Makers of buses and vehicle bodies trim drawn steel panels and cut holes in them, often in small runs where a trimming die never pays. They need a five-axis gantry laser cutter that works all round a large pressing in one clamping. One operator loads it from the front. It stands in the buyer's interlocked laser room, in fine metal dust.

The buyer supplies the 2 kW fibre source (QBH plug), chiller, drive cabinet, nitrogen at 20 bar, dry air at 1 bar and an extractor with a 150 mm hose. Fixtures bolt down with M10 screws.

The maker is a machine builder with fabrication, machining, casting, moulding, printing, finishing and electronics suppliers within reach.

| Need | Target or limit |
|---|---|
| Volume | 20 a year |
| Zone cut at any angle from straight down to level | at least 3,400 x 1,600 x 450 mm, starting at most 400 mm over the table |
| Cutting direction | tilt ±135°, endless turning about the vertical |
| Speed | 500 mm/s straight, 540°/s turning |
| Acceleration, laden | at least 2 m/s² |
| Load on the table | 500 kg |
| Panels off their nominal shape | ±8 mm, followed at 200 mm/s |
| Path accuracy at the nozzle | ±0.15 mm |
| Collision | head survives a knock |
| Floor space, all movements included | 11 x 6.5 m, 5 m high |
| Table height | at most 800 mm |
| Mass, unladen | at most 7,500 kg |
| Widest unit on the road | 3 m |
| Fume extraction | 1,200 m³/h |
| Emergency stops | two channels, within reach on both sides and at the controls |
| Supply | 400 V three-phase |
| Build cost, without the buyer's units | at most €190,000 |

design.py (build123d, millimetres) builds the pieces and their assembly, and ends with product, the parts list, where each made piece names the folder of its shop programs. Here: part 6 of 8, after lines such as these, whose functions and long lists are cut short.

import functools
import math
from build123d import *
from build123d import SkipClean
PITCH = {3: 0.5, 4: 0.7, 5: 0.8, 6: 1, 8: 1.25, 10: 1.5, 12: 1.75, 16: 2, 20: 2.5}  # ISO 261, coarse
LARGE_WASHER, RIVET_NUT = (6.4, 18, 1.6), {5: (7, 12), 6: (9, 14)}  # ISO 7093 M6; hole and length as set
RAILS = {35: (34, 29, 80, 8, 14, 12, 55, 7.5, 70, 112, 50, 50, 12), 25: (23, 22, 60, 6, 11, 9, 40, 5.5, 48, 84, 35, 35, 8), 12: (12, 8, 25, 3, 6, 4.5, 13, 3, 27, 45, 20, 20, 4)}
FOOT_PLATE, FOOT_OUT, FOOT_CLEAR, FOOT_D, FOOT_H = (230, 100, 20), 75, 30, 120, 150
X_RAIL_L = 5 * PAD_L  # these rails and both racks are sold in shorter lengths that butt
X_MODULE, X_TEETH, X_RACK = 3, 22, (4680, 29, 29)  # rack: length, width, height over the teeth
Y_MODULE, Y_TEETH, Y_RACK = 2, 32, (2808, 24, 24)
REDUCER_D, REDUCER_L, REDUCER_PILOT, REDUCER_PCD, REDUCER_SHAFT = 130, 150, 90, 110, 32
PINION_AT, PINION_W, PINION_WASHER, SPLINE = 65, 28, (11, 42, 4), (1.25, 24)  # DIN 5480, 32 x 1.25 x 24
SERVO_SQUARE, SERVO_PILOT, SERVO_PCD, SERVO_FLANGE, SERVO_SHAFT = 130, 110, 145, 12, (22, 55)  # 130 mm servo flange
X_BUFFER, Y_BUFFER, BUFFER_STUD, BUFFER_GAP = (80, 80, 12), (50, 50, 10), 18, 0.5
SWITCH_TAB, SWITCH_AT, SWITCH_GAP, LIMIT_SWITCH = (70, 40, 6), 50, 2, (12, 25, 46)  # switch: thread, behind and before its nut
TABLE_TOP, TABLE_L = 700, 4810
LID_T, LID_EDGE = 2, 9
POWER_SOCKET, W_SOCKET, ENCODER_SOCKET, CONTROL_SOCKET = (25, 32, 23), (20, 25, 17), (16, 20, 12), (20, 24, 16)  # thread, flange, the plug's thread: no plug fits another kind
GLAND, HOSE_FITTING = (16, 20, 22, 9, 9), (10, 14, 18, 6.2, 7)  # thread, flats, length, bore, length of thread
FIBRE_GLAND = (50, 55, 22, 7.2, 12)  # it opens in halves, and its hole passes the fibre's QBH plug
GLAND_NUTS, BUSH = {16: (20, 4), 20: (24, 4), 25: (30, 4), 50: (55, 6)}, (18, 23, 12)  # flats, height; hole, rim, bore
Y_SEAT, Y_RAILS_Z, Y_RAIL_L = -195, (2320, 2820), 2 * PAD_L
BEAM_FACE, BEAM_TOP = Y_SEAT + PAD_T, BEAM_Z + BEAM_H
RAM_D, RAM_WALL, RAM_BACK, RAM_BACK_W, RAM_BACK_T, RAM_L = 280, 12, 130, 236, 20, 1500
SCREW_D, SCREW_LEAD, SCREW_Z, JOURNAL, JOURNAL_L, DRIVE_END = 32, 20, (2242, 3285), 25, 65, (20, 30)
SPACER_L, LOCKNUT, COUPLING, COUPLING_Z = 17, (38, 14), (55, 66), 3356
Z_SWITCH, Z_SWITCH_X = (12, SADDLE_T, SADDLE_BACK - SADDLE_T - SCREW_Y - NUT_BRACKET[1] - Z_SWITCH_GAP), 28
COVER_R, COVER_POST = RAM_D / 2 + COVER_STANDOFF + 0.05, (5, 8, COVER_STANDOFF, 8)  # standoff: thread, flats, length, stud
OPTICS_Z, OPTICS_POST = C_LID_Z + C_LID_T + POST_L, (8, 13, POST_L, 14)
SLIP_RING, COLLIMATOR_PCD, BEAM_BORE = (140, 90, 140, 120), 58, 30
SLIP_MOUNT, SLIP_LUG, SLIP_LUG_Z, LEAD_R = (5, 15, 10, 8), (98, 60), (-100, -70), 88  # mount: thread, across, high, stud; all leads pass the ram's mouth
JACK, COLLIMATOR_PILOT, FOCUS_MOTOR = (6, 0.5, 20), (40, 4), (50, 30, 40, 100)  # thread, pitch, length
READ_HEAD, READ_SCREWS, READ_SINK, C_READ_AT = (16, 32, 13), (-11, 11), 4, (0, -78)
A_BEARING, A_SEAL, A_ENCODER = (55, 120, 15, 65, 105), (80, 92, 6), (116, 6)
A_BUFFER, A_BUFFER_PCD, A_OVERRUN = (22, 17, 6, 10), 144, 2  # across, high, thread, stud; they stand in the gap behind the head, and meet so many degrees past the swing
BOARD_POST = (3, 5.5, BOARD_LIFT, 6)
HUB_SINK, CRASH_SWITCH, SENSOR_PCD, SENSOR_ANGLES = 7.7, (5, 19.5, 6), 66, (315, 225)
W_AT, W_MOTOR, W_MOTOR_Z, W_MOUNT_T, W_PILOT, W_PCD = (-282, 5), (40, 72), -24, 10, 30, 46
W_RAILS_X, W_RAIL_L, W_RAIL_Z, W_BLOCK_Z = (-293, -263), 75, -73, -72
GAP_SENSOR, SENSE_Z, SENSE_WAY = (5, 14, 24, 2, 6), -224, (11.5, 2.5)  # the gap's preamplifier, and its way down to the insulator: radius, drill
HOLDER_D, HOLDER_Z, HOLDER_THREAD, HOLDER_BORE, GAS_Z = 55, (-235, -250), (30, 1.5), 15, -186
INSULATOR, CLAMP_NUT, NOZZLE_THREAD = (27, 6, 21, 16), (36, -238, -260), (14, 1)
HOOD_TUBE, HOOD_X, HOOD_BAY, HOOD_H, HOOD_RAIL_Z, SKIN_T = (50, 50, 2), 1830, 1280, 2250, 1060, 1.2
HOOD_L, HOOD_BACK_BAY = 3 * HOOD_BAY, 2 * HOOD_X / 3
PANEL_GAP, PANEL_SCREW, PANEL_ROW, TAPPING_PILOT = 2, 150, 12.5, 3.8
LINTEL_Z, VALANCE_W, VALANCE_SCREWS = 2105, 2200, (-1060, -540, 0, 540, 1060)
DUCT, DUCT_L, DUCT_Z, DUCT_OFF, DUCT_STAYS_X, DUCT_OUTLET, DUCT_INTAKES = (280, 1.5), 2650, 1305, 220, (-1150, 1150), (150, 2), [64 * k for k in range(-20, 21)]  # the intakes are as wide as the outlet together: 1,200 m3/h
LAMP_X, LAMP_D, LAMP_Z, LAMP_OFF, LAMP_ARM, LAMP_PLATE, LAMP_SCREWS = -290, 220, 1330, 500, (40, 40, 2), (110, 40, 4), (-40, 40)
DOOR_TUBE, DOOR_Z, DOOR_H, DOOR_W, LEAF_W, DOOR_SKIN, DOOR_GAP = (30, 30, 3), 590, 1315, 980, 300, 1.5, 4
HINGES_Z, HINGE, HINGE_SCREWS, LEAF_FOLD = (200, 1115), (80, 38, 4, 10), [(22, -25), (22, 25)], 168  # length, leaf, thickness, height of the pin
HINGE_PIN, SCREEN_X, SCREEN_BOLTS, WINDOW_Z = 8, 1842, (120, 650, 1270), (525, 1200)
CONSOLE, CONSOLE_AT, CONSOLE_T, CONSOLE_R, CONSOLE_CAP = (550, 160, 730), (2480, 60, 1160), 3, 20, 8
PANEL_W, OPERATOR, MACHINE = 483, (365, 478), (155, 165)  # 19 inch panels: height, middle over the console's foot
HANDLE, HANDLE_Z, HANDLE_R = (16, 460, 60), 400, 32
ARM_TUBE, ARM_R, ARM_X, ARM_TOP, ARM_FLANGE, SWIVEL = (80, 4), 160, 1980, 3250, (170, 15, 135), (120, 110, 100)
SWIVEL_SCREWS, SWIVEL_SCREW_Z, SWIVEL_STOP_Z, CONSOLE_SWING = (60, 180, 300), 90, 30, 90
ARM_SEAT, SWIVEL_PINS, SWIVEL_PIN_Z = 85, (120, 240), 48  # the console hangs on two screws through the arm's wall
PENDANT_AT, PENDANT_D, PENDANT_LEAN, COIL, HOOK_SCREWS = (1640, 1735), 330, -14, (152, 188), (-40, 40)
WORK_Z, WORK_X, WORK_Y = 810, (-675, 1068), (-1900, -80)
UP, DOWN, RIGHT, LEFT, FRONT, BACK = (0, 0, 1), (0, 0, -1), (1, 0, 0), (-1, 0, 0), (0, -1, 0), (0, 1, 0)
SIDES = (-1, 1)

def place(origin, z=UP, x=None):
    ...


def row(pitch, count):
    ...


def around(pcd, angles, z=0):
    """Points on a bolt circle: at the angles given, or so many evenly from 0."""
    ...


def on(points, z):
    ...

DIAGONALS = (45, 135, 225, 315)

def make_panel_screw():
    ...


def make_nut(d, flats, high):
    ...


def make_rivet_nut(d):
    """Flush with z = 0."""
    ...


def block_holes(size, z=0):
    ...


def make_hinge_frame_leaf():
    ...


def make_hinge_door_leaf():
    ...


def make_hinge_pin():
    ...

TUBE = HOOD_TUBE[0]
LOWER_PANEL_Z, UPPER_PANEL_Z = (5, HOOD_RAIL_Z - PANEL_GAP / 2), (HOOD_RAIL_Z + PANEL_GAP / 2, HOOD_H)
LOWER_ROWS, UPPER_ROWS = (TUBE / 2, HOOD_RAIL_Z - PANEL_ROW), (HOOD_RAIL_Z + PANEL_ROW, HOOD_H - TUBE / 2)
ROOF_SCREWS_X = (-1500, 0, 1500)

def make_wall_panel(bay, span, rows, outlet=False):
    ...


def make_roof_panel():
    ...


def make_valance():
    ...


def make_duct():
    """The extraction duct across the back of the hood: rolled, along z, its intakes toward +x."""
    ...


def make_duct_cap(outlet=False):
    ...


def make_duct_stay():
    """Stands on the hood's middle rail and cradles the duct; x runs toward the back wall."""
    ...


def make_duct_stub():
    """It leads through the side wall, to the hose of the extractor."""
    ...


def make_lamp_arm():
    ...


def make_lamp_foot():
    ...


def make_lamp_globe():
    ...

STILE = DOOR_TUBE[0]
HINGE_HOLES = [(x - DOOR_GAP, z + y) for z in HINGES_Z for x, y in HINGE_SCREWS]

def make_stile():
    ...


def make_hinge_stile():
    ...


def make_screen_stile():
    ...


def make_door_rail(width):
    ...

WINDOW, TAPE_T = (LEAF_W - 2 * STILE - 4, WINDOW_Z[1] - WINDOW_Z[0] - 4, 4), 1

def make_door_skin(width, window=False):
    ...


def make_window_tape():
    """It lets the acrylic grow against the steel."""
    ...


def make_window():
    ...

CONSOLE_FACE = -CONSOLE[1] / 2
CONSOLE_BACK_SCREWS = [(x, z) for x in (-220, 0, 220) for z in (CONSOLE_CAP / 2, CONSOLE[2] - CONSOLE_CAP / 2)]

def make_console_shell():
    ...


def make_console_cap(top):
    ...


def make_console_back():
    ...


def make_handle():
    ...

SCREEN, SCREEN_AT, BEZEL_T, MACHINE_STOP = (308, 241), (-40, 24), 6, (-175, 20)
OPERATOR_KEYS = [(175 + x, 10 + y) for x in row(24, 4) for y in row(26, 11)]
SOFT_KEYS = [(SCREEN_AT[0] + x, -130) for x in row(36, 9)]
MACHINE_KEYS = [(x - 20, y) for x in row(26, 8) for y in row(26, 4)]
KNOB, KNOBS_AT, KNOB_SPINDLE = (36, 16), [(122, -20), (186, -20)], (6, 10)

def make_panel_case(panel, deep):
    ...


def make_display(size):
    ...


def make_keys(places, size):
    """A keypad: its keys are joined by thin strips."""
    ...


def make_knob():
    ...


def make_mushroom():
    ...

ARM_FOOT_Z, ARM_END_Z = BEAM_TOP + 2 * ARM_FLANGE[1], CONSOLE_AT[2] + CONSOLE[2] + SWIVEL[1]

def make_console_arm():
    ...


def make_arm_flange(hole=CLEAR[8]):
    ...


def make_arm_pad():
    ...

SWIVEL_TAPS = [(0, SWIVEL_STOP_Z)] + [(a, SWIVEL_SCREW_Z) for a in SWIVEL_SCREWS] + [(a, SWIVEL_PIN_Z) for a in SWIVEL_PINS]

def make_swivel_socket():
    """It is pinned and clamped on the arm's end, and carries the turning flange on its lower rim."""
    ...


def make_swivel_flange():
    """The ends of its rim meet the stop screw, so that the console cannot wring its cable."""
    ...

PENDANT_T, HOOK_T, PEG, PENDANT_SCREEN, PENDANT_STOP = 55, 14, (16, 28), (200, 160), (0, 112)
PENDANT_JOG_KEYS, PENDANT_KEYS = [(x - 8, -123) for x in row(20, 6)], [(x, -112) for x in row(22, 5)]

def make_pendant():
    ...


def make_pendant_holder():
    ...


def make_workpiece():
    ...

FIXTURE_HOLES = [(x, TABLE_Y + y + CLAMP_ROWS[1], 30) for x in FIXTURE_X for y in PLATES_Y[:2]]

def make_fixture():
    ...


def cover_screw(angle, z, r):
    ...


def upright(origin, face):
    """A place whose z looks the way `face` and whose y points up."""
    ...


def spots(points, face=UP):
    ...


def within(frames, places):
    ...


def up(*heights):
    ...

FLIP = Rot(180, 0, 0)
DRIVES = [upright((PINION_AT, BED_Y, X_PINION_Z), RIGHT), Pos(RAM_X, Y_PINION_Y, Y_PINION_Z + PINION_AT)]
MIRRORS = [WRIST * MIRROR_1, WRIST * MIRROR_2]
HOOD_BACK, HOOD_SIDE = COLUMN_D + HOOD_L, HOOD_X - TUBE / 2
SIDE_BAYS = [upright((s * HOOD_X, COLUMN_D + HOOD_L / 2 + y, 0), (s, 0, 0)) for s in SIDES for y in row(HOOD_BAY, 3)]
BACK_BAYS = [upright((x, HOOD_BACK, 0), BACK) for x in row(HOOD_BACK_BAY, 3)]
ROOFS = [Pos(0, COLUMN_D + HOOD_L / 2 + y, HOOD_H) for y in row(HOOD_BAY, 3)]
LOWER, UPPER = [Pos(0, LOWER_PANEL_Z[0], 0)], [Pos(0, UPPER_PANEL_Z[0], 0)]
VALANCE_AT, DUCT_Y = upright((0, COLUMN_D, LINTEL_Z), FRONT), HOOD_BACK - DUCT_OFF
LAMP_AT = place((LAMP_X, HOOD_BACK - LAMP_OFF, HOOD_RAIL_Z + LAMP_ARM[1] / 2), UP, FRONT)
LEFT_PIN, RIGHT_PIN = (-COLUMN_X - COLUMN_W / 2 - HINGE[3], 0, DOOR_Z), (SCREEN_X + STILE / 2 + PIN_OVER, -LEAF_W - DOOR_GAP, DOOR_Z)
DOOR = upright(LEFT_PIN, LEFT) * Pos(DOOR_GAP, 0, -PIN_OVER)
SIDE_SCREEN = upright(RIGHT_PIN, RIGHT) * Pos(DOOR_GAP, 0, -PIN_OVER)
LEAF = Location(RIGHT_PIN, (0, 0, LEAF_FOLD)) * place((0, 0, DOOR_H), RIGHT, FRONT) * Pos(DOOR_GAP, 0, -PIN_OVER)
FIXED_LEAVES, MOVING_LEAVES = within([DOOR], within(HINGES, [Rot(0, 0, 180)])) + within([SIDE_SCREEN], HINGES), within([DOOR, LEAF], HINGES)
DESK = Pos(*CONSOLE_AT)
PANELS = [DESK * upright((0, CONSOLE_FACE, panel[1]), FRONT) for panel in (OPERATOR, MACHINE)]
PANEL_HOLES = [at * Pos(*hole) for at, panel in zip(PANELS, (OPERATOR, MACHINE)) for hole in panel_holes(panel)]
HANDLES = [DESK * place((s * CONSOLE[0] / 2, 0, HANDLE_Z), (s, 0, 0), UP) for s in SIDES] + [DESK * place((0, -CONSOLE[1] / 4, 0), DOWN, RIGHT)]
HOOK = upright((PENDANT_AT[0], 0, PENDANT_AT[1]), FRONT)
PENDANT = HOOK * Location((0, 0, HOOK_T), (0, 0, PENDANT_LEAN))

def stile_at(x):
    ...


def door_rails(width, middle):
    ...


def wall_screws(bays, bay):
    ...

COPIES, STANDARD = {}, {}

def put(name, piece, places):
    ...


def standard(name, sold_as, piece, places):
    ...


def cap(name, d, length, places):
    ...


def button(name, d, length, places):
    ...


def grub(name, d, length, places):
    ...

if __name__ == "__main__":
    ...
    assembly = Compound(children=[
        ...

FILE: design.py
        *put("Lower side panel", make_wall_panel(HOOD_BAY, LOWER_PANEL_Z, LOWER_ROWS), within(SIDE_BAYS, LOWER)),  # Lower side panel
        *put("Upper side panel", make_wall_panel(HOOD_BAY, UPPER_PANEL_Z, UPPER_ROWS), within(SIDE_BAYS[:2] + SIDE_BAYS[3:], UPPER)),  # Upper side panel
        *put("Lower back panel", make_wall_panel(HOOD_BACK_BAY, LOWER_PANEL_Z, LOWER_ROWS), within(BACK_BAYS, LOWER)),  # Lower back panel
        *put("Upper back panel", make_wall_panel(HOOD_BACK_BAY, UPPER_PANEL_Z, UPPER_ROWS), within(BACK_BAYS, UPPER)),  # Upper back panel
        *put("Outlet panel", make_wall_panel(HOOD_BAY, UPPER_PANEL_Z, UPPER_ROWS, outlet=True), within(SIDE_BAYS[2:3], UPPER)),  # Outlet panel
        *put("Roof panel", make_roof_panel(), ROOFS),  # Roof panel
        *put("Valance", make_valance(), [VALANCE_AT]),  # Valance
        *standard("Panel screw", "TAPPING 4.8x13", make_panel_screw(), wall_screws(SIDE_BAYS, HOOD_BAY) + wall_screws(BACK_BAYS, HOOD_BACK_BAY) + within(ROOFS, spots([(x, s * (HOOD_BAY / 2 - PANEL_ROW), SKIN_T) for x in ROOF_SCREWS_X for s in SIDES]))),  # Panel screw
        *standard("Valance screw", "TAPPING 4.8x13", make_panel_screw(), within([VALANCE_AT], spots([(x, 0, SKIN_T) for x in VALANCE_SCREWS]))),  # Valance screw
        *put("Extraction duct", make_duct(), [place((0, DUCT_Y, DUCT_Z), RIGHT, DOWN)]),  # Extraction duct
        *put("Duct cap", make_duct_cap(), [place((DUCT_L / 2, DUCT_Y, DUCT_Z), RIGHT)]),  # Duct cap
        *put("Duct outlet cap", make_duct_cap(outlet=True), [place((-DUCT_L / 2, DUCT_Y, DUCT_Z), LEFT)]),  # Duct outlet cap
        *put("Duct stay", make_duct_stay(), [upright((x, DUCT_Y, DUCT_Z), RIGHT) for x in DUCT_STAYS_X]),  # Duct stay
        *put("Duct stub", make_duct_stub(), [place((-DUCT_L / 2 - LID_T, DUCT_Y, DUCT_Z), LEFT)]),  # Duct stub
        *put("Lamp arm", make_lamp_arm(), [place((LAMP_X, HOOD_BACK - TUBE - LAMP_OFF / 2, HOOD_RAIL_Z), UP, FRONT)]),  # Lamp arm
        *put("Lamp foot", make_lamp_foot(), [LAMP_AT]),  # Lamp foot
        *put("Lamp globe", make_lamp_globe(), [Pos(LAMP_X, HOOD_BACK - LAMP_OFF, LAMP_Z)]),  # Lamp globe
        *standard("Lamp screw", "TAPPING 4.8x13", make_panel_screw(), within([LAMP_AT], spots([(x, 0, LAMP_PLATE[2]) for x in LAMP_SCREWS]))),  # Lamp screw
        # doors
        *put("Hinge stile", make_hinge_stile(), within([DOOR, SIDE_SCREEN, LEAF], [stile_at(STILE / 2)])),  # Hinge stile
        *put("Door stile", make_stile(), [DOOR * stile_at(DOOR_W - STILE / 2), LEAF * stile_at(LEAF_W - STILE / 2)]),  # Door stile
        *put("Screen stile", make_screen_stile(), [SIDE_SCREEN * stile_at(LEAF_W - STILE / 2)]),  # Screen stile
        *put("Door rail", make_door_rail(DOOR_W), within([DOOR], door_rails(DOOR_W, DOOR_H / 2))),  # Door rail
        *put("Leaf rail", make_door_rail(LEAF_W), within([SIDE_SCREEN], door_rails(LEAF_W, WINDOW_Z[0] - STILE / 2)) + within([LEAF], door_rails(LEAF_W, DOOR_H / 2))),  # Leaf rail
        *put("Door skin", make_door_skin(DOOR_W), [DOOR]),  # Door skin
        *put("Screen skin", make_door_skin(LEAF_W, window=True), [SIDE_SCREEN]),  # Screen skin
        *put("Leaf skin", make_door_skin(LEAF_W), [LEAF]),  # Leaf skin
        *put("Window tape", make_window_tape(), [SIDE_SCREEN * Pos(LEAF_W / 2, sum(WINDOW_Z) / 2, -TAPE_T)]),  # Window tape
        *put("Laser safety window", make_window(), [SIDE_SCREEN * Pos(LEAF_W / 2, sum(WINDOW_Z) / 2, -TAPE_T - WINDOW[2])]),  # Laser safety window
        *cap("Screen bolt", 6, 10, spots([(SCREEN_X, -DOOR_TUBE[2], DOOR_Z + z) for z in SCREEN_BOLTS], FRONT)),  # Screen bolt
        *put("Hinge frame leaf", make_hinge_frame_leaf(), FIXED_LEAVES),  # Hinge frame leaf
        *put("Hinge door leaf", make_hinge_door_leaf(), MOVING_LEAVES),  # Hinge door leaf
        *put("Hinge pin", make_hinge_pin(), [Pos(*pin) * Pos(0, 0, z + HINGE[0] / 2) for pin in (LEFT_PIN, RIGHT_PIN) for z in HINGES_Z]),  # Hinge pin
        *put("Hinge rivet nut", make_rivet_nut(5), within([DOOR, SIDE_SCREEN, LEAF], spots(on(HINGE_HOLES, 0)))),  # Hinge rivet nut
        *button("Hinge screw", 5, 16, within(FIXED_LEAVES + MOVING_LEAVES, spots(on(HINGE_SCREWS, HINGE[2])))),  # Hinge screw
        # console and pendant
        *put("Arm pad", make_arm_pad(), [Pos(ARM_X, CONSOLE_AT[1], BEAM_TOP)]),  # Arm pad
        *put("Arm flange", make_arm_flange(), [Pos(ARM_X, CONSOLE_AT[1], BEAM_TOP + ARM_FLANGE[1])]),  # Arm flange
        *put("Console arm", make_console_arm(), [Pos(ARM_X, CONSOLE_AT[1], ARM_FOOT_Z)]),  # Console arm
        *cap("Arm screw", 8, 25, within([Pos(ARM_X, CONSOLE_AT[1], 0)], spots(around(ARM_FLANGE[2], DIAGONALS, ARM_FOOT_Z)))),  # Arm screw
        *put("Swivel socket", make_swivel_socket(), within([DESK], up(CONSOLE[2]))),  # Swivel socket
        *put("Swivel flange", make_swivel_flange(), within([DESK], up(CONSOLE[2]))),  # Swivel flange
        *grub("Swivel set screw", 8, 10, within([DESK], [cover_screw(a, CONSOLE[2] + SWIVEL_SCREW_Z, ARM_TUBE[0] / 2 + 10) for a in SWIVEL_SCREWS])),  # Swivel set screw
        *cap("Swivel pin screw", 8, 16, within([DESK], [cover_screw(a, CONSOLE[2] + SWIVEL_PIN_Z, 50) for a in SWIVEL_PINS])),  # Swivel pin screw
        *cap("Swivel stop screw", 8, 8, within([DESK], [cover_screw(0, CONSOLE[2] + SWIVEL_STOP_Z, 50)])),  # Swivel stop screw
        *cap("Swivel screw", 8, 20, within([DESK], spots(around(SWIVEL[2], DIAGONALS, CONSOLE[2] - CONSOLE_CAP), DOWN))),  # Swivel screw
        *put("Console shell", make_console_shell(), [DESK]),  # Console shell
        *put("Console floor", make_console_cap(False), within([DESK], up(CONSOLE_CAP / 2))),  # Console floor
        *put("Console roof", make_console_cap(True), within([DESK], up(CONSOLE[2] - CONSOLE_CAP / 2))),  # Console roof
        *put("Console back", make_console_back(), [DESK * upright((0, -CONSOLE_FACE, CONSOLE[2] / 2), BACK)]),  # Console back
        *button("Console back screw", 4, 10, within([DESK], spots([(x, LID_T - CONSOLE_FACE, z) for x, z in CONSOLE_BACK_SCREWS], BACK))),  # Console back screw
        *put("Console handle", make_handle(), HANDLES),  # Console handle
        *cap("Handle screw", 8, 16, [at * place((x, 0, -t), DOWN) for at, t in zip(HANDLES, (CONSOLE_T, CONSOLE_T, CONSOLE_CAP)) for x in row(HANDLE[1], 2)]),  # Handle screw
        *put("Operator panel", make_panel_case(OPERATOR, 70), PANELS[:1]),  # Operator panel
        *put("Operator display", make_display(SCREEN), [PANELS[0] * Pos(*SCREEN_AT, BEZEL_T)]),  # Operator display
        *put("Operator keys", make_keys(OPERATOR_KEYS, (18, 18)), within(PANELS[:1], up(BEZEL_T))),  # Operator keys
        *put("Soft keys", make_keys(SOFT_KEYS, (26, 14)), within(PANELS[:1], up(BEZEL_T))),  # Soft keys
        *put("Machine panel", make_panel_case(MACHINE, 50), PANELS[1:]),  # Machine panel
        *put("Machine keys", make_keys(MACHINE_KEYS, (18, 18)), within(PANELS[1:], up(BEZEL_T))),  # Machine keys
        *put("Override knob", make_knob(), within(PANELS[1:], spots(on(KNOBS_AT, BEZEL_T)))),  # Override knob
        *button("Console panel screw", 4, 16, within(PANEL_HOLES, up(BEZEL_T))),  # Console panel screw
        *standard("Console panel nut", "ISO4032 M4", make_nut(4, 7, 3.2), within(PANEL_HOLES, [Pos(0, 0, -CONSOLE_T) * FLIP])),  # Console panel nut
        *put("Pendant holder", make_pendant_holder(), [HOOK]),  # Pendant holder
        *button("Pendant holder screw", 5, 10, within([HOOK], spots([(x, 0, 4) for x in HOOK_SCREWS]))),  # Pendant holder screw
        *put("Teach pendant", make_pendant(), [PENDANT]),  # Teach pendant
        *put("Pendant display", make_display(PENDANT_SCREEN), [PENDANT * Pos(0, -8, PENDANT_T - 3)]),  # Pendant display
        *put("Pendant keys", make_keys(PENDANT_KEYS, (18, 14)), within([PENDANT], up(PENDANT_T))),  # Pendant keys
        *put("Pendant jog keys", make_keys(PENDANT_JOG_KEYS, (16, 14)), [PENDANT * Location((0, 0, PENDANT_T), (0, 0, 90))]),  # Pendant jog keys
        *put("Pendant stop button", make_mushroom(), [PENDANT * Pos(*PENDANT_STOP, PENDANT_T)]),  # Pendant stop button
        # the work
        *put("Fixture", make_fixture(), up(TABLE_TOP)),  # Fixture
        *cap("Fixture screw", 10, 50, within(up(TABLE_TOP), spots(FIXTURE_HOLES))),  # Fixture screw
        *put("Body panel", make_workpiece(), up(WORK_Z)),  # Body panel
    ])

    # ------------------------------------------------------------ pieces
    def made(material, finish, names):
        return {name: {"folder": name.lower().replace(" ", "_").replace("-", "_"), "material": material, "finish": finish} for name in split(names)}

    def unit(sold_as, threads=None, **parts):
        """A bought unit; each part is (material, finish, grams)."""
        entries = {name.replace("_", " "): {"bought": sold_as, "material": m, "finish": f, "grams": g} for name, (m, f, g) in parts.items()}
        for name, listed in (threads or {}).items():
            entries[name]["threads"] = listed
        return entries

    def thread(male, d, points, way, depth, pitch=None):
        return [{"male": male, "d": d, "pitch": pitch or PITCH[d], "from": list(p), "to": list(Vector(p) + Vector(way) * depth)} for p in points]

    def split(names):
        return [name.strip() for name in names.split(";")]

    def of(names):
        """All copies of the pieces named; "Rail pad-3" is one copy and "Rail pad-1:10" a run of them."""
        found = []
        for name in split(names):
            piece, _, numbers = (name, "", "") if name in COPIES else name.rpartition("-")
            first, _, last = (numbers or f"1:{len(COPIES[piece])}").partition(":")
            found += [f"{piece}-{k}" for k in range(int(first), int(last or first) + 1)]
        return found

    def shape(copy):
        piece, _, number = copy.rpartition("-")
        return COPIES[piece][int(number) - 1]

    box = functools.cache(lambda copy: shape(copy).bounding_box(optimal=False))

    def join(kind, first, second):
        """Joins each pair of these copies that touch."""
        near = lambda a, b: all(p < q + 0.3 and r < s + 0.3 for p, q, r, s in zip(box(a).min, box(b).max, box(b).min, box(a).max))
        pairs = {tuple(sorted((a, b))) for a in of(first) for b in of(second) if a != b and near(a, b)}
        return [[a, b, kind] for a, b in sorted(pairs)]

    def fit(names, way, travel):
        return [{"put": of(name), "from": list(way), "travel": travel} for name in split(names)]

    def each(names, way, travel):
        return [{"put": [copy], "from": list(way), "travel": travel} for copy in of(names)]

    def together(names, way, travel):
        return [{"put": of(names), "from": list(way), "travel": travel}]

    def along(names, travel=60):
        """Each copy comes in along its own z."""
        steps = {}
        for name in split(names):
            for copy in of(name):
                way = tuple(round(v, 5) + 0 for v in shape(copy).location.z_axis.direction)
                steps.setdefault((name, way), []).append(copy)
        return [{"put": copies, "from": list(way), "travel": travel} for (_, way), copies in steps.items()]

    def rail(axis, way, shift):
        """Rails and blocks go on together; the blocks are pushed aside for the screws that they cover."""
        blocks, screws = of(f"{axis} block"), of(f"{axis} rail screw")
        covered = sorted({copy for pair in join("", f"{axis} block", f"{axis} rail screw") for copy in pair} & set(screws))
        step = {"from": list(way), "travel": 60}
        return together(f"{axis} rail; {axis} block", way, 100) + [{"put": [s for s in screws if s not in covered], **step}, {"put": covered, "aside": {b: shift for b in blocks}, **step}]

    def singly(names, travel):
        return [step for copy in of(names) for step in along(copy, travel)]

    def group(name, steps, way, travel):
        return [{"group": name, "steps": steps}, {"put": ["@" + name], "from": list(way), "travel": travel}]

    S235, S355, DC01, ALLOY = "mild steel S235", "structural steel S355", "steel DC01", "aluminium 6061-T6"
    WHITE, SLATE, BLACK, NAVY, GREY = "#e4e0d2 paint", "#4a545c paint", "#1c1e20 paint", "#14222e paint", "#6b6a5e paint"
    STEEL, DARK, RUBBER, SILVER = ("steel", "steel"), ("steel", "blackened steel"), ("rubber", "black rubber"), ("aluminium", "aluminium")
    CASE, KEYS, RED, DISPLAY = ("ABS", "#23272c plastic"), ("ABS", "#b9bec4 plastic"), ("ABS", "#d03a1c plastic"), ("glass", "#c4d2ee plastic")
    ORIGIN = [(0, 0, 0)]

    def guide(axis, size, length, rail_grams, block_grams):
        high, deep = RAILS[size][6], RAILS[size][12]
        parts = {f"{axis}_rail": (*STEEL, round(rail_grams * length / 1000)), f"{axis}_block": (*STEEL, block_grams)}
        return unit(f"profile rail size {size} x {length} with blocks", {f"{axis} block": thread(False, RAILS[size][3], block_holes(size, high), DOWN, deep)}, **parts)

    def bellows(name, sold_as, grams):
        return {name: {"bought": sold_as, "material": "fabric", "finish": "#15171a plastic", "grams": grams, "flexible": True}}

    def socket(name, sold_as, size, grams):
        return unit(sold_as, {name: thread(True, size[0], ORIGIN, DOWN, 22, 1.5)}, **{name: ("brass", "nickel", grams)})

    def standoff_threads(post):
        d, _, length, stud = post
        return thread(True, d, ORIGIN, DOWN, stud) + thread(False, d, [(0, 0, length)], DOWN, min(2.5 * d, length - 2))

    pieces = {
        **made(S235, BLACK, "Bed beam; Bed cross member; Box plate; Box rib; Wing seat; Wing flange; Bed wing; Wing pad; Outrigger; Foot plate; Bed end plate; Drive seat; Switch tab; Drive base; Drive plate; Drive gusset; X scale bracket; Y scale bracket"),
        **made(S355, BLACK, "X buffer post"),
        **made(S235, WHITE, "Outrigger pad; Column base; Left column front; Left column back; Right column front; Right column back; Column rib; Column head; Knee cheek; Knee slope; Inlet plate; Y chain arm; Z chain holder; Bellows hanger"),
        **made(S235, "steel", "Rail pad; X rack pad; Y rack pad; Grid seat; Drive shim"),
        **made(S235, "blackened steel", "Shoe; Pinion washer"),
        **made(S235, "#77766c paint", "Grid plate"),
        **made(S235, SLATE, "Table pad; Table beam; Table cross member; Dog; End bracket; Skirt; Border strip; End cover; Grille"),
        **made(S355, SLATE, "Striker"),
        **made(S355, WHITE, "Beam pad; Beam bottom; Beam face; Beam back; Beam diaphragm; Beam top; Beam end plate; Y buffer post; Lifting lug"),
        **made(DC01, WHITE, "Knee lid; Column lid; Beam lid; Saddle lid; Stop plate; Pendant plate; Chain trough; Left saddle cover; Right saddle cover; Valance; Door skin; Screen skin; Leaf skin; Lower ram cover; Upper ram cover"),
        **made(S235, GREY, "Hood side rail; Hood side mid rail; Hood back rail; Hood back mid rail; Hood back top rail; Hood lower post; Hood upper post; Hood front post; Roof bow; Lintel; Hood end plate; Lintel end plate; Duct stay; Duct stub; Lamp arm"),
        **made(DC01, NAVY, "Lower side panel; Lower back panel"),
        **made(DC01, GREY, "Upper side panel; Upper back panel; Outlet panel; Roof panel"),
        **made(DC01, BLACK, "Extraction duct; Duct cap; Duct outlet cap"),
        **made(S235, WHITE, "Hinge stile; Door stile; Screen stile; Door rail; Leaf rail; Arm pad; Arm flange; Console arm"),
        **made("aluminium 5052-H32", WHITE, "Console shell; Console floor; Console roof; Console back; Ram cap"),
        **made("aluminium A356", WHITE, "Saddle; Ram"),
        **made("steel C45", "blackened steel", "Floating bearing housing; Fixed bearing housing; Bearing cap; Bearing spacer; C shaft; A shaft"),
        **made("stainless steel 420", "stainless steel", "Crash hub; Crash ring"),
        **made("stainless steel 304", "stainless steel", "Hose guide"),
        **made("ABS", "light grey plastic", "Hose cuff"),
        **made(ALLOY, WHITE, "Collar"),
        **made(ALLOY, "aluminium", "Z motor plate; Nut bracket; C bearing plate; C housing; C lid; Light tube; Beam guard; Optics plate; Collimator seat; Neck; Swing housing; Side lid; Mirror mount; Mirror cell; A bearing plate; "
               "Head frame; Head back; Head lid; Mirror lid; Beam sleeve; Mirror bracket; W motor mount; W carriage; Lens tube; Lens spacer; Glass drawer; Nozzle holder"),
        **made("brass C360", "nickel", "Insulator nut"),
        **made("copper", "copper", "Nozzle"),
        **made("FR4", "green plastic", "Gap sensor board"),
        **STANDARD,
        **unit("levelling foot M20 x 110, plate 120, 40 kN", {"Levelling foot": thread(True, 20, [(0, 0, FOOT_H)], DOWN, FOOT_H - 42)}, Levelling_foot=("steel", "zinc steel", 1500)),
        **guide("X", 35, X_RAIL_L, 6300, 1450), **guide("Y", 35, Y_RAIL_L, 6300, 1450), **guide("Z", 25, RAM_L, 3210, 510), **guide("W", 12, W_RAIL_L, 650, 54),
        **unit("polyurethane buffer 80 x 80, M12, 450 J in 35 mm", {"X buffer": thread(True, X_BUFFER[2], ORIGIN, DOWN, BUFFER_STUD)}, X_buffer=(*RUBBER, 480)),
        **unit("polyurethane buffer 50 x 50, M10", {"Buffer": thread(True, Y_BUFFER[2], ORIGIN, DOWN, BUFFER_STUD)}, Buffer=(*RUBBER, 130)),
        **unit("inductive limit switch M12, short, range 4 mm, 24 V, normally closed", {"Z limit switch": thread(True, 12, ORIGIN, DOWN, Z_SWITCH[1], 1)}, Z_limit_switch=("brass", "nickel", 30)),
        **unit("inductive limit switch M12, range 4 mm, 24 V, normally closed", {"Limit switch": thread(True, 12, ORIGIN, DOWN, LIMIT_SWITCH[1], 1)}, Limit_switch=("brass", "nickel", 40)),
        **unit("inductive crash switch M5, 24 V", {"Crash switch": thread(True, 5, ORIGIN, DOWN, CRASH_SWITCH[1], 0.5)}, Crash_switch=("stainless steel", "stainless steel", 4)),
        **bellows("X front bellows", "pleated way cover 160 x 115 x 5000, front", 2600), **bellows("X rear bellows", "pleated way cover 160 x 115 x 5000, rear", 2600),
        **bellows("Y left bellows", "pleated way cover 785 x 180 x 3200, left", 6500), **bellows("Y right bellows", "pleated way cover 785 x 180 x 3200, right", 6500),
        **unit("planetary reducer size 130, 20:1, 300 N m, 480 N m peak, 3 arcmin, clamp hub, splined shaft",
               {"Reducer housing": thread(False, 8, around(REDUCER_PCD, DIAGONALS), UP, 18) + thread(False, 8, around(SERVO_PCD, DIAGONALS, REDUCER_L), DOWN, 22),
                "Reducer output": thread(False, 10, [(0, 0, -PINION_AT - PINION_W / 2 + 0.5)], UP, 24)},
               Reducer_housing=(*DARK, 7000), Reducer_output=(*STEEL, 3000), Reducer_input=(*STEEL, 900)),
        **unit(f"absolute magnetic scale tape 10 x {X_RACK[0]}, adhesive, with cover strip", X_scale_tape=(*DARK, 380)), **unit(f"absolute magnetic scale tape 10 x {Y_RACK[0]}, adhesive, with cover strip", Y_scale_tape=(*DARK, 230)),
        **unit("absolute read head for magnetic tape, 1 um, 5 V", {"Scale head": thread(False, 3, [(0, y, 0) for y in READ_SCREWS], UP, 10)}, Scale_head=(*CASE, 18)),
        **unit("felt oiler for pinions, for 4 mm tube", Pinion_oiler=(*SILVER, 80), Oiler_felt=("felt", "#c9c2ad plastic", 3)),
        **unit("battery lubricator 250 cm3 with 10 metered outlets for 4 mm tube, fluid grease", Lubricator=(*CASE, 950)),
        **unit("pinion module 3, 22 teeth, splined, hardened and ground", X_pinion=(*STEEL, 560)), **unit("pinion module 2, 32 teeth, splined, hardened and ground", Y_pinion=(*STEEL, 520)),
        **unit("rack module 3, 29 x 29, hardened and ground", X_rack=(*STEEL, 26500)), **unit("rack module 2, 24 x 24, hardened and ground", Y_rack=(*STEEL, 10600)),
        **unit("AC servo motor 400 V 3 kW 3000 rpm 9.5 N m, absolute encoder, brake 16 N m", X_servo=("aluminium", BLACK, 10300), X_servo_rotor=(*STEEL, 3000)),
        **unit("AC servo motor 400 V 1.5 kW 3000 rpm 4.8 N m, absolute encoder, brake 10 N m", Y_servo=("aluminium", BLACK, 6000), Y_servo_rotor=(*STEEL, 2200)),
        **unit("AC servo motor 400 V 1.5 kW 2000 rpm 7.2 N m, absolute encoder, brake 16 N m", Z_servo=("aluminium", BLACK, 7500), Z_servo_rotor=(*STEEL, 2800)),

        **unit("emergency stop switch for a 22.3 hole, mushroom 40, 2 NC", {"Emergency stop body": thread(True, 22, ORIGIN, DOWN, 13, 1), "Emergency stop nut": thread(False, 22, ORIGIN, UP, 5, 1)},
               Emergency_stop_body=(*CASE, 40), Emergency_stop_button=(*RED, 12), Emergency_stop_nut=(*CASE, 3)),
        **unit("cable gland M16 x 1.5", {name: thread(True, GLAND[0], ORIGIN, DOWN, GLAND[4], 1.5) for name in ("Pendant gland", "Inlet gland")}, Pendant_gland=("brass", "nickel", 20), Inlet_gland=("brass", "nickel", 20)),
        **unit("gland locknut M16 x 1.5", {name: thread(False, GLAND[0], ORIGIN, UP, 4, 1.5) for name in ("Pendant gland nut", "Inlet gland nut")}, Pendant_gland_nut=("brass", "nickel", 5), Inlet_gland_nut=("brass", "nickel", 5)),
        **unit("gland locknut M25 x 1.5", {"Inlet locknut": thread(False, 25, ORIGIN, UP, GLAND_NUTS[25][1], 1.5)}, Inlet_locknut=("brass", "nickel", 10)),
        **unit("gland locknut M20 x 1.5", {"Socket locknut": thread(False, 20, ORIGIN, UP, GLAND_NUTS[20][1], 1.5)}, Socket_locknut=("brass", "nickel", 6)),
        **unit("split cable gland M50 x 1.5 with slit grommet for 7 mm", {"Fibre gland": thread(True, 50, ORIGIN, DOWN, FIBRE_GLAND[4], 1.5)}, Fibre_gland=("PC", "black plastic", 70)),
        **unit("split gland locknut M50 x 1.5", {"Fibre gland nut": thread(False, 50, ORIGIN, UP, GLAND_NUTS[50][1], 1.5)}, Fibre_gland_nut=("PC", "black plastic", 8)),
        **unit("press-in cable bush for an 18 mm hole", Cable_bush=("nylon", "black plastic", 2)),
        **socket("Inlet socket", "motor socket M23, 3 + PE + 4 poles, 630 V 30 A", POWER_SOCKET, 70), **socket("W socket", "motor socket M17, 3 + PE + 3 poles, 14 A", W_SOCKET, 45),
        **socket("Encoder socket", "encoder socket M12, 17 poles, screened, 30 V", ENCODER_SOCKET, 25), **socket("Control socket", "control socket M16, 19 poles, coded, 60 V 3 A", CONTROL_SOCKET, 35),
        **unit("push-in fitting M10 x 1 with sealing ring, for 6 mm tube, 20 bar", {"Head fitting": thread(True, 10, ORIGIN, DOWN, 7, 1)}, Head_fitting=("brass", "nickel", 14)),
        **unit("cable gland M10 x 1 for 3 to 6 mm", {"Head gland": thread(True, 10, ORIGIN, DOWN, 7, 1)}, Head_gland=("brass", "nickel", 12)),
        **unit("capacitive gap preamplifier with driven guard, M5, 5 V, frequency output", {"Gap preamplifier": thread(True, GAP_SENSOR[0], ORIGIN, DOWN, GAP_SENSOR[4])}, Gap_preamplifier=("brass", "nickel", 15)),
        **unit("knurled thumb screw M4 x 16, with collar, head 16 x 9.5", {"Drawer screw": thread(True, 4, ORIGIN, DOWN, 16)}, Drawer_screw=("stainless steel", "stainless steel", 9)),
        **unit("square ring 31.5 x 37.5 x 3.5, chamfered, FKM with a sliding coat, 25 bar", Glass_seal=("rubber FKM", "black rubber", 2)),
        **{"Lens circlip": {"bought": "bore circlip DIN 472 47 x 1.75, groove 49.5 x 1.85", "material": "spring steel", "finish": "blackened steel", "grams": 7, "flexible": True}},
        **unit("kinematic vee seat 10 x 6, 90 degrees, hardened 60 HRC and lapped", Vee_seat=("stainless steel", "stainless steel", 3)),
        **{"Lanyard": {"bought": "wire rope lanyard 2.5 x 45 with two eyes for M4, 3.5 kN", "material": "stainless steel", "finish": "stainless steel", "grams": 3}},
        **unit("fine adjusting screw M6 x 0.5 x 20, hardened tip", {"Seat adjusting screw": thread(True, JACK[0], ORIGIN, DOWN, JACK[2], JACK[1])}, Seat_adjusting_screw=("stainless steel", "stainless steel", 4)),
        **unit("rubber buffer mount 15 x 10 M5, stud 8 mm and tapped hole", {"Slip ring mount": thread(True, 5, ORIGIN, DOWN, SLIP_MOUNT[3]) + thread(False, 5, [(0, 0, SLIP_MOUNT[2])], DOWN, SLIP_MOUNT[2] / 2)}, Slip_ring_mount=(*RUBBER, 7)),
        **unit("flush rivet nut M5", {"Hinge rivet nut": thread(False, 5, ORIGIN, DOWN, RIVET_NUT[5][1])}, Hinge_rivet_nut=("steel", "zinc steel", 2)),
        **unit("flush rivet nut M6", {"Border rivet nut": thread(False, 6, ORIGIN, DOWN, RIVET_NUT[6][1])}, Border_rivet_nut=("steel", "zinc steel", 4)),
        **unit("large washer ISO 7093 M6", Hood_washer=("steel", "zinc steel", 3)),
        **unit("acrylic foam tape 15 x 1", Window_tape=("foam", "black rubber", 20)),
        **unit("ball screw 32 x 20 with flanged nut, ends machined", {"Z ball screw": thread(True, JOURNAL, [(0, 0, JOURNAL_L)], DOWN, 20, 1.5)}, Z_ball_screw=(*STEEL, 6300), Z_ball_nut=(*STEEL, 1000)),
        **unit("angular contact bearing 7205-2RS, 25 x 52 x 15, paired", Fixed_bearing_inner_ring=(*STEEL, 45), Fixed_bearing_outer_ring=(*STEEL, 85)),
        **unit("deep groove ball bearing 6205-2RS, 25 x 52 x 15", Floating_bearing_inner_ring=(*STEEL, 45), Floating_bearing_outer_ring=(*STEEL, 85)),
        **{"Circlip": {"bought": "circlip DIN 471 25 x 1.2", "material": "spring steel", "finish": "blackened steel", "grams": 2, "flexible": True}},
        **{"Wave spring": {"bought": "wave spring washer 51 x 43 x 0.5, 3.5 free", "material": "spring steel", "finish": "blackened steel", "grams": 3, "flexible": True}},
        **unit("precision locknut M25 x 1.5", {"Locknut": thread(False, JOURNAL, ORIGIN, UP, LOCKNUT[1], 1.5)}, Locknut=(*DARK, 65)),
        **unit("clamp coupling 55 x 66, bores 20 and 22, 60 N m", Z_coupling=(*SILVER, 330)),
        **unit("polyurethane ring buffer 48 x 34 x 15", Z_buffer=(*RUBBER, 20)),
        **unit("polyurethane stop buffer 22 x 17 on a steel pin, M6 x 10, 90 Shore A", {"A buffer": thread(True, A_BUFFER[2], ORIGIN, DOWN, A_BUFFER[3])}, A_buffer=(*RUBBER, 22)),
        **unit("polyurethane buffer pad 30 x 6 x 11.5, 90 Shore A", W_buffer=(*RUBBER, 2.5)),
        **unit("hexagon standoff M5 x 13, male and female", {"Cover standoff": standoff_threads(COVER_POST)}, Cover_standoff=("steel", "zinc steel", 5)),
        **unit("hexagon standoff M8 x 180, male and female", {"Optics post": standoff_threads(OPTICS_POST)}, Optics_post=("steel", "zinc steel", 190)),
        **unit("hexagon standoff M3 x 8, male and female", {"Board standoff": standoff_threads(BOARD_POST)}, Board_standoff=("brass", "brass", 2)),
        **unit("shaft seal 130 x 160 x 12 NBR", C_seal=(*RUBBER, 110)), **unit("shaft seal 80 x 92 x 6 NBR", A_seal=(*RUBBER, 16)),
        **unit("crossed roller bearing 90 x 210 x 25, bolted rings", C_bearing_outer_ring=(*STEEL, 2900), C_bearing_inner_ring=(*STEEL, 2000)),
        **unit("crossed roller bearing 55 x 120 x 15, bolted rings", {"A bearing inner ring": thread(False, 5, around(A_BEARING[3], 8), UP, A_BEARING[2])}, A_bearing_outer_ring=(*STEEL, 600), A_bearing_inner_ring=(*STEEL, 380)),
        **unit("frameless torque motor 230 x 60, 400 V, 50 N m, 120 N m peak", C_stator=(*STEEL, 7200), C_windings=("copper", "copper", 1000), C_rotor=(*DARK, 3200)),
        **unit("frameless torque motor 160 x 50, 400 V, 25 N m, 60 N m peak", A_stator=(*STEEL, 2900), A_windings=("copper", "copper", 280), A_rotor=(*DARK, 1250)),
        **unit("absolute encoder ring 165, 26 bit", C_encoder_ring=(*STEEL, 370)), **unit("absolute encoder ring 116, 26 bit", A_encoder_ring=(*STEEL, 125)),
        **unit("absolute encoder read head, tapped, 5 V", {"C encoder head": thread(False, 3, [(0, y, 0) for y in READ_SCREWS], UP, 10)}, C_encoder_head=(*CASE, 18)),
        **unit("absolute encoder read head, 5 V", A_encoder_head=(*CASE, 18)),
        **unit("through-bore slip ring with rotary union, 12 rings 600 V 10 A, 24 signal rings 2 A, 3 passages 25 bar", {"Slip ring stator": thread(False, 5, around(SLIP_RING[3], 4), DOWN, 12), "Slip ring rotor": thread(False, 6, [(SLIP_RING[1] / 2 + 5, 0, -SLIP_RING[2] - 8)], LEFT, 17)},
               Slip_ring_stator=(*SILVER, 2600), Slip_ring_rotor=(*SILVER, 1400)),
        **unit("fibre collimator QBH, f 100, 2 kW, water cooled, motorised focus 24 V", Collimator=(*SILVER, 900)),
        **unit("laser mirror 40 x 6, 45 degrees, 1070 nm", Mirror=("glass", "chrome", 17)),
        **unit("focusing lens 38, f 155, fused silica", Focusing_lens=("glass", "clear", 18)), **unit("cover glass 37 x 7, fused silica, 25 bar", Cover_glass=("glass", "clear", 17)),
        **unit("permanent magnet holding brake 24 V 20 W, 22 N m, with flange hub", A_brake=(*DARK, 1250), A_brake_armature=(*STEEL, 155), A_brake_spring=("spring steel", "blackened steel", 10), A_brake_hub=(*STEEL, 110)),
        **unit("ring magnet 52 x 34 x 5, NdFeB", Crash_magnet=("steel", "nickel", 46)),
        **unit("servo motor 48 V 100 W 3000 rpm with absolute encoder, brake 0.35 N m and ball screw 8 x 5",
               {"W servo": thread(False, 3, around(W_PCD, DIAGONALS), UP, 8)},
               W_servo=("aluminium", BLACK, 420), W_ball_screw=(*STEEL, 100), W_ball_nut=(*STEEL, 35)),
        **unit("ceramic nozzle insulator 27 with contact pin, M14 x 1", {"Ceramic insulator": thread(False, NOZZLE_THREAD[0], [(0, 0, -INSULATOR[3])], UP, 9, NOZZLE_THREAD[1])}, Ceramic_insulator=("ceramic", "white plastic", 18)),
        **unit("globe lamp 220, LED 24 V 15 W", Lamp_foot=("aluminium", BLACK, 450), Lamp_globe=("PC", "#e8e4d4 plastic", 500)),
        **unit("laser safety window 236 x 671 x 4, 1070 nm OD 6", Laser_safety_window=("acrylic", "#8fc63a plastic", 750)),
        **unit("butt hinge 80 x 76 with drive-in pin", Hinge_frame_leaf=("steel", WHITE, 120), Hinge_door_leaf=("steel", WHITE, 100), Hinge_pin=(*STEEL, 34)),
        **unit("friction swivel for 80 mm support arm, with stop rim", {"Swivel flange": thread(False, 8, around(SWIVEL[2], DIAGONALS), UP, 16), "Swivel socket": [t for at in [cover_screw(a, z, 50) for a, z in SWIVEL_TAPS] for t in thread(False, 8, [at.position], -at.z_axis.direction, 10)]},
               Swivel_socket=("steel", WHITE, 2100), Swivel_flange=("steel", WHITE, 1250)),
        **unit("bow handle 16 x 460, M8", {"Console handle": thread(False, 8, [(x, 0, 0) for x in row(HANDLE[1], 2)], UP, 16)}, Console_handle=(*SILVER, 290)),
        **unit("CNC operator panel 19 inch, 15 inch display, 24 V 60 W", Operator_panel=("aluminium", "#2c3440 paint", 7500), Operator_display=(*DISPLAY, 190), Operator_keys=(*KEYS, 30), Soft_keys=(*KEYS, 8)),
        **unit("machine control panel 19 inch, 24 V", Machine_panel=("aluminium", "#2c3440 paint", 2200), Machine_keys=(*KEYS, 22), Override_knob=(*CASE, 10)),
        **unit("wall holder for teach pendant", Pendant_holder=(*DARK, 400)),
        **unit("teach pendant with emergency stop, 24 V", Teach_pendant=(*CASE, 1700), Pendant_display=(*DISPLAY, 80), Pendant_keys=(*KEYS, 3), Pendant_jog_keys=(*KEYS, 3), Pendant_stop_button=(*RED, 30)),
        "Fixture": {"bought": "customer's fixture", "material": "steel", "finish": "#c8501e paint", "grams": 18000, "prop": True},
        "Body panel": {"bought": "drawn body panel", "material": "steel", "finish": "#b4b6b4 paint", "grams": 28000, "prop": True},
    }
    pieces["Insulator nut"]["threads"] = thread(False, HOLDER_THREAD[0], [(0, 0, CLAMP_NUT[1])], DOWN, CLAMP_NUT[1] - HOLDER_Z[1], HOLDER_THREAD[1])
    pieces["Nozzle holder"]["threads"] = thread(True, HOLDER_THREAD[0], [(0, 0, HOLDER_Z[1])], UP, HOLDER_Z[0] - HOLDER_Z[1] - 4, HOLDER_THREAD[1])

    # ------------------------------------------------------------ what moves as one
    bodies = {
        "frame": of("Bed beam"),
        "table": of("X block; Shoe; Shoe screw; Table pad; Table washer; Table screw; Table beam; Table cross member; Border rivet nut; Grid seat; Striker; Dog; X rack pad; End bracket; X rack; X rack screw; Grid plate; Grid screw; Skirt; Border strip; "
                    "Border washer; Border screw; End cover; Grille; End cover screw; X scale tape; Lubricator-1; Lubricator screw-1:2; Fixture; Fixture screw; Body panel"),
        "X pinion": of("Reducer output-1; X pinion; Pinion washer-1; Pinion screw, thread lock-1"),
        "X rotor": of("Reducer input-1; X servo rotor"),
        "saddle": of("Y block; Saddle; Saddle screw; Z block; Z block screw; Floating bearing housing; Fixed bearing housing; Z motor plate; Housing screw; Bearing cap; Bearing cap screw; Fixed bearing outer ring; "
                     "Floating bearing outer ring; Wave spring; Z buffer; Z servo; Servo screw-5:12; Left saddle cover; Right saddle cover; Saddle cover screw; Y chain arm; Z chain holder; Chain bracket screw; Drive base-2; Drive plate-2; "
                     "Drive gusset-3:4; Drive shim-2; Y drive screw; Reducer housing-2; Reducer screw-5:8; Y servo; Drive dowel-3:4; Scale head-2; Scale head screw-3:4; Y scale bracket; Y scale screw; "
                     "Pinion oiler-2; Oiler felt-2; Oiler screw-3:4; Lubricator-2; Lubricator screw-3:4; Z limit switch; Saddle lid; Saddle lid screw"),
        "Y pinion": of("Reducer output-2; Y pinion; Pinion washer-2; Pinion screw, thread lock-2"),
        "Y rotor": of("Reducer input-2; Y servo rotor"),
        "Z screw": of("Z ball screw; Fixed bearing inner ring; Floating bearing inner ring; Circlip; Bearing spacer; Locknut; Z coupling; Z servo rotor"),
        "ram": of("Ram; Z rail; Z rail screw; Nut bracket; Nut bracket screw; Z ball nut; Ball nut screw; Ram cap; Ram cap screw; Cover standoff; Lower ram cover; Upper ram cover; Ram cover screw; C bearing plate; C seal; "
                  "C bearing outer ring; C bearing screw; C housing; C lid; C plate screw; C lid screw; Tie screw; Ram dowel; Collar; Collar screw; C stator; C windings; C encoder head; C encoder screw; Optics post; "
                  "Optics plate; Optics plate screw; Slip ring stator; Slip ring mount; Slip ring screw; Collimator seat; Seat adjusting screw; Seat washer; Seat pull screw; Collimator; Collimator screw"),
        "neck": of("C bearing inner ring; C rotor; C shaft; C shaft screw; C encoder ring; Light tube; Light tube screw; Beam guard; Slip ring rotor; Slip ring set screw; Neck; Hose guide; Hose cuff; Swing housing; Neck dowel; Neck screw; "
                   "Side lid; Side lid screw; Board standoff; Gap sensor board; Board screw; Mirror mount; Mirror mount screw; Mirror cell-1; Mirror-1; Mirror pull screw-1; Mirror adjusting screw-1:3; A brake; A brake screw; "
                   "A encoder head; A encoder screw; A stator; A windings; A bearing outer ring; A bearing screw; A bearing plate; A plate screw; A seal; A buffer-1:2"),
        "head": of("A brake armature; A brake spring; A brake hub; A encoder ring; A rotor; A shaft; A shaft screw; A bearing inner ring; Crash hub; Crash hub screw; Crash magnet; Disc magnet; Crash ball; Crash ring; Crash ring screw; Crash switch; Head frame; "
                   "Head back; Head lid; Head back screw; Head lid screw; Head gland; Mirror bracket; Mirror cell-2; Mirror-2; Mirror pull screw-2; Mirror adjusting screw-4:6; W motor mount; Head bracket screw; "
                   "W servo; W servo screw; W rail; W rail screw; Vee seat; Lanyard; Lanyard screw; Mirror lid; Beam sleeve; A buffer-3"),
        "W screw": of("W ball screw"),
        "nozzle": of("W ball nut; W nut screw; W block; W carriage; W carriage screw; W buffer; Lens tube; Lens tube screw; Lens O-ring; Focusing lens; Lens spacer; Lens circlip; Centring screw; Nozzle holder; Nozzle holder screw; "
                     "Glass drawer; Drawer screw; Cover glass; Glass seal; Insulator O-ring; Ceramic insulator; Insulator nut; Nozzle; Head fitting; Gap preamplifier"),
        "left door": of("Hinge stile-1; Door stile-1; Door rail; Door skin; Hinge rivet nut-1:4; Hinge door leaf-1:2; Hinge screw-9:12"),
        "right leaf": of("Hinge stile-3; Door stile-2; Leaf rail-4:6; Leaf skin; Hinge rivet nut-9:12; Hinge door leaf-3:4; Hinge screw-13:16"),
        "console": of("Swivel flange; Swivel screw; Console shell; Console floor; Console roof; Console back; Console back screw; Console handle; Handle screw; Operator panel; Operator display; Operator keys; "
                      "Soft keys; Machine panel; Machine keys; Override knob; Emergency stop body-3; Emergency stop button-3; Emergency stop nut-3; Console panel screw; Console panel nut"),
    }

    # ------------------------------------------------------------ joins; all welds are MAG fillets, but for TIG on the console and the duct
    SHELLS = "Left column front; Left column back; Right column front; Right column back"
    SIDE_RAILS, BACK_RAILS, POSTS = "Hood side rail; Hood side mid rail", "Hood back rail; Hood back mid rail; Hood back top rail", "Hood lower post; Hood upper post; Hood front post"
    welded = [
        ("Bed beam", "Bed beam; Bed cross member; Box plate-2; Wing seat; Outrigger; Foot plate; Bed end plate; Rail pad"), ("Bed wing", "Wing flange; Wing pad; Foot plate"), ("Outrigger", "Outrigger pad"),
        ("Bed cross member", "Box plate; Box rib"), ("Box plate-2", "Box rib; Drive seat; X buffer post"), ("Switch tab", "X buffer post; Beam face"),
        ("Drive base", "Drive plate; Drive gusset"), ("Drive plate", "Drive gusset"),
        ("Table beam", "Table pad; Table cross member; Striker; Dog; X rack pad"), ("Dog", "Striker"), ("Table cross member", "Grid seat; End bracket"), ("End cover", "Grille"),
        (SHELLS, SHELLS + "; Column base; Column head; Knee cheek"), ("Left column front; Right column front", "Column rib"), ("Knee cheek", "Column head; Knee slope"),
        ("Beam bottom", "Beam pad; Beam face; Beam back; Beam diaphragm; Beam end plate"), ("Beam face", "Beam diaphragm; Beam top; Beam end plate; Rail pad; Y buffer post"),
        ("Beam back", "Beam diaphragm; Beam top; Beam end plate"), ("Beam top", "Beam diaphragm-2; Beam diaphragm-6; Beam end plate; Y rack pad; Bellows hanger; Lifting lug; Chain trough; Arm pad"),
        (SIDE_RAILS, POSTS), (BACK_RAILS, "Hood lower post-9:15; Hood upper post-7:8; Hood end plate"), ("Roof bow; Lintel", "Hood end plate; Lintel end plate"), ("Hood back mid rail", "Duct stay; Lamp arm"),
        ("Extraction duct", "Duct cap; Duct outlet cap; Duct stay"), ("Duct outlet cap", "Duct stub"),
        ("Hinge stile-1; Door stile-1", "Door rail; Door skin"), ("Hinge stile-2; Screen stile", "Leaf rail-1:3; Screen skin"), ("Hinge stile-3; Door stile-2", "Leaf rail-4:6; Leaf skin"),
        ("Arm flange", "Console arm"), ("Console shell", "Console floor; Console roof"),
    ]
    # Every set screw, and every screw of a body that moves, gets medium thread lock, but for the drawer's and those that set the optics.
    # The bellows' end frames are held by hook tape and peel off
    bonded = [  # retaining compound on the seats; optical cement; adhesive foils and tape
        ("C stator", "C housing"), ("C rotor; C encoder ring", "C shaft"), ("A stator", "Swing housing"), ("A rotor; A encoder ring; A brake hub", "A shaft"), ("Mirror", "Mirror cell"),
        ("Operator panel", "Operator display; Operator keys; Soft keys"), ("Machine panel", "Machine keys"), ("Crash magnet; Disc magnet; Crash ball", "Crash hub"), ("Beam guard", "Swing housing"), ("Hose guide", "Neck; Hose cuff"), ("Window tape", "Screen skin; Laser safety window"), ("Z buffer", "Bearing cap"), ("W buffer", "W carriage"),
        ("Vee seat", "Crash ring"), ("Oiler felt", "Pinion oiler"), ("Beam sleeve", "Head frame"), ("X scale tape", "X rack pad"), ("Y scale tape", "Y rack"),
        ("X front bellows; X rear bellows", "Bed end plate; Shoe"), ("Y left bellows; Y right bellows", "Beam end plate; Left saddle cover; Right saddle cover"),
    ]
    pressed = [("Beam dowel", "Column head"), ("Ram dowel", "Ram"), ("Drive dowel", "Drive seat; Saddle"), ("Neck dowel", "Swing housing"), ("C seal", "C bearing plate"), ("A seal", "A bearing plate"), ("Cable bush", "Left column back; Beam face"),
               ("Fixed bearing inner ring; Floating bearing inner ring", "Z ball screw"), ("Override knob", "Machine panel")]
    joins = [j for kind, pairs in (("weld", welded), ("glue", bonded), ("press", pressed)) for pair in pairs for j in join(kind, *pair)]
    joins += join("clamp", "Reducer input", "X servo rotor; Y servo rotor") + join("clamp", "Z coupling", "Z ball screw; Z servo rotor") + join("snap", "Circlip", "Z ball screw") + join("snap", "Lens circlip", "Lens tube")
    joins += join("crimp", "Hinge rivet nut", "Hinge stile") + join("crimp", "Border rivet nut", "Table cross member")  # set with the riveting tool
    joins += [[magnet, "Crash ring-1", "magnet"] for magnet in of("Crash magnet; Disc magnet")] + join("rests", "Teach pendant", "Pendant holder")
    joins += join("rests", "Fixture", "Body panel")

    # ------------------------------------------------------------ order of assembly
    def rack_drive(k, axis):
        """The bracket with its reducer, pinion, servo and oiler."""
        way, first = DRIVES[k - 1].z_axis.direction, 4 * k - 3
        out, two, four = DRIVES[k - 1].y_axis.direction, f"{2 * k - 1}:{2 * k}", f"{first}:{first + 3}"
        bracket = group(f"{axis} bracket", fit(f"Drive base-{k}; Drive plate-{k}; Drive gusset-{two}", out, 200), out, 300)
        return (fit(f"Drive dowel-{two}; Drive shim-{k}", out, 300) + bracket + along(f"{axis} drive screw") + together(f"Reducer housing-{k}; Reducer output-{k}; Reducer input-{k}", way, 250) + along(f"Reducer screw-{four}", 40)
                + fit(f"{axis} pinion; Pinion washer-{k}", -way, 40) + along(f"Pinion screw, thread lock-{k}") + together(f"{axis} servo; {axis} servo rotor", way, 100) + along(f"Servo screw-{four}", 320)
                + together(f"Pinion oiler-{k}; Oiler felt-{k}", DRIVES[k - 1].x_axis.direction, 60) + along(f"Oiler screw-{two}", 80))

    bed = (each("Bed beam-1:2", FRONT, 100)[:1] + fit("Bed beam-2", BACK, 100) + fit("Bed cross member", RIGHT, 100) + each("Bed beam-3:4", RIGHT, 100) + fit("Box plate-2; Outrigger; Outrigger pad; Drive seat; X buffer post", UP, 400)
           + fit("Box rib; Box plate-1; Foot plate-1:14", DOWN, 200) + along("Wing seat; Bed end plate") + fit("Switch tab-1", RIGHT, 100) + each("Rail pad-1:10", UP, 200))
    table = (fit("Table beam; Table cross member; Grid seat; End bracket", UP, 150) + fit("Table pad", DOWN, 50) + fit("Striker-1", FRONT, 200) + fit("Striker-2", BACK, 200) + fit("Dog", LEFT, 200) + each("X rack pad", DOWN, 100))

    def wing(k):
        out = (2 * k - 3, 0, 0)
        return group(f"wing {k}", fit(f"Wing flange-{k}; Bed wing-{2 * k - 1}:{2 * k}", out, 100) + fit(f"Wing pad-{k}", UP, 100) + fit(f"Foot plate-{13 + 2 * k}:{14 + 2 * k}", DOWN, 50), out, 100)

    def scale_head(k, axis, way):
        return group(f"{axis} scale head", fit(f"{axis} scale bracket", UP, 50) + along(f"Scale head-{k}; Scale head screw-{2 * k - 1}:{2 * k}"), way, 150) + along(f"{axis} scale screw")

    def column(k, side):
        inward = (3 - 2 * k, 0, 0)
        return (fit(f"Column base-{k}; {side} column front", UP, 100) + fit(f"Column rib-{2 * k - 1}:{2 * k}; {side} column back", BACK, 600) + fit(f"Column head-{k}", UP, 100)
                + fit(f"Knee cheek-{2 * k - 1}:{2 * k}", inward, 600) + along(f"Knee slope-{k}", 300))

    beam = (fit("Beam bottom; Beam face; Beam diaphragm", UP, 800) + fit("Beam back", BACK, 100) + fit("Beam top; Y rack pad-1; Y rack pad-2; Bellows hanger; Lifting lug; Chain trough; Arm pad", UP, 100) + fit("Beam end plate-1", LEFT, 100) + fit("Beam end plate-2", RIGHT, 100)
            + fit("Beam pad", DOWN, 100) + each("Rail pad-11:14; Y buffer post; Switch tab-2:3", FRONT, 300))
    ram = (fit("Ram", UP, 100) + fit("Ram dowel", DOWN, 40) + rail("Z", BACK, [0, 0, 110]) + fit("Nut bracket", BACK, 100) + along("Nut bracket screw") + together("Z ball screw; Z ball nut", DOWN, 1700) + along("Ball nut screw")
           + fit("Z buffer-1; Bearing cap-1", DOWN, 700) + fit("Z buffer-2; Bearing cap-2", UP, 200) + together("Fixed bearing inner ring-1; Fixed bearing outer ring-1", UP, 200) + together("Fixed bearing inner ring-2; Fixed bearing outer ring-2", UP, 200)
           + fit("Fixed bearing housing; Bearing spacer; Locknut; Z coupling", UP, 200)
           + together("Floating bearing inner ring; Floating bearing outer ring", DOWN, 700) + fit("Circlip; Wave spring; Floating bearing housing", DOWN, 700) + along("Bearing cap screw"))
    saddle = (fit("Saddle", BACK, 100) + along("Z limit switch") + group("ram", ram, FRONT, 400) + along("Z block screw", 140) + fit("Z motor plate", UP, 100) + along("Housing screw") + together("Z servo; Z servo rotor", UP, 150) + along("Servo screw-9:12", 260)
              + rack_drive(2, "Y") + fit("Y chain arm; Z chain holder", BACK, 400) + along("Chain bracket screw; Lubricator-2; Lubricator screw-3:4", 100))
    a_rotor = (fit("A bearing plate", LEFT, 50) + together("A bearing outer ring; A bearing inner ring", RIGHT, 50) + along("A bearing screw") + group("A shaft", fit("A shaft; A rotor; A encoder ring", RIGHT, 100), RIGHT, 50)
               + along("A shaft screw", 90) + together("A brake hub; A brake spring; A brake armature", RIGHT, 60))
    mirror = lambda k: fit(f"Mirror cell-{k}; Mirror-{k}", -MIRRORS[k - 1].z_axis.direction, 50) + along(f"Mirror adjusting screw-{3 * k - 2}:{3 * k}; Mirror pull screw-{k}", 80)
    swing = (fit("Swing housing; A brake", LEFT, 150) + along("A brake screw; A encoder head; A encoder screw", 150) + together("A stator; A windings", LEFT, 150) + group("A rotor", a_rotor, LEFT, 150)
             + along("A plate screw; A seal; A buffer-1:2; Crash hub; Crash hub screw; Crash magnet; Disc magnet; Crash ball") + group("first mirror", fit("Mirror mount", UP, 50) + mirror(1), MIRRORS[0].z_axis.direction, 120) + along("Mirror mount screw")
             + along("Board standoff; Gap sensor board; Board screw", 80) + fit("Side lid-1", FRONT, 30) + fit("Side lid-2", BACK, 30) + along("Side lid screw") + fit("Neck dowel; Neck", UP, 60) + along("Neck screw", 150)
             + fit("Hose guide", LEFT, 100) + along("Hose cuff"))
    lens = (fit("Lens tube; Lens O-ring; Focusing lens; Lens spacer; Lens circlip; Nozzle holder", DOWN, 60) + along("Centring screw; Nozzle holder screw") + fit("Insulator O-ring; Ceramic insulator; Insulator nut; Nozzle", DOWN, 60)
            + group("drawer", fit("Glass drawer; Cover glass; Glass seal", DOWN, 30), FRONT, 80) + along("Drawer screw; Head fitting; Gap preamplifier"))
    head = (fit("Head back", BACK, 50) + rail("W", FRONT, [0, 0, -28]) + fit("W carriage", FRONT, 100) + along("W carriage screw; W buffer")
            + group("W drive", fit("W motor mount", DOWN, 100) + together("W servo; W ball screw", UP, 100) + along("W servo screw"), UP, 200) + fit("W ball nut", DOWN, 60) + along("W nut screw")
            + group("second mirror", fit("Mirror bracket", UP, 50) + mirror(2), FRONT, 100) + along("Head bracket screw")
            + group("head frame", fit("Head frame; Crash ring", RIGHT, 50) + fit("Vee seat", RIGHT, 30) + along("Crash ring screw; Crash switch; Head gland; A buffer-3", 30), FRONT, 120) + along("Head back screw") + fit("Beam sleeve", DOWN, 100) + group("lens tube", lens, DOWN, 100)
            + along("Lens tube screw", 50) + along("Head lid; Mirror lid; Head lid screw"))
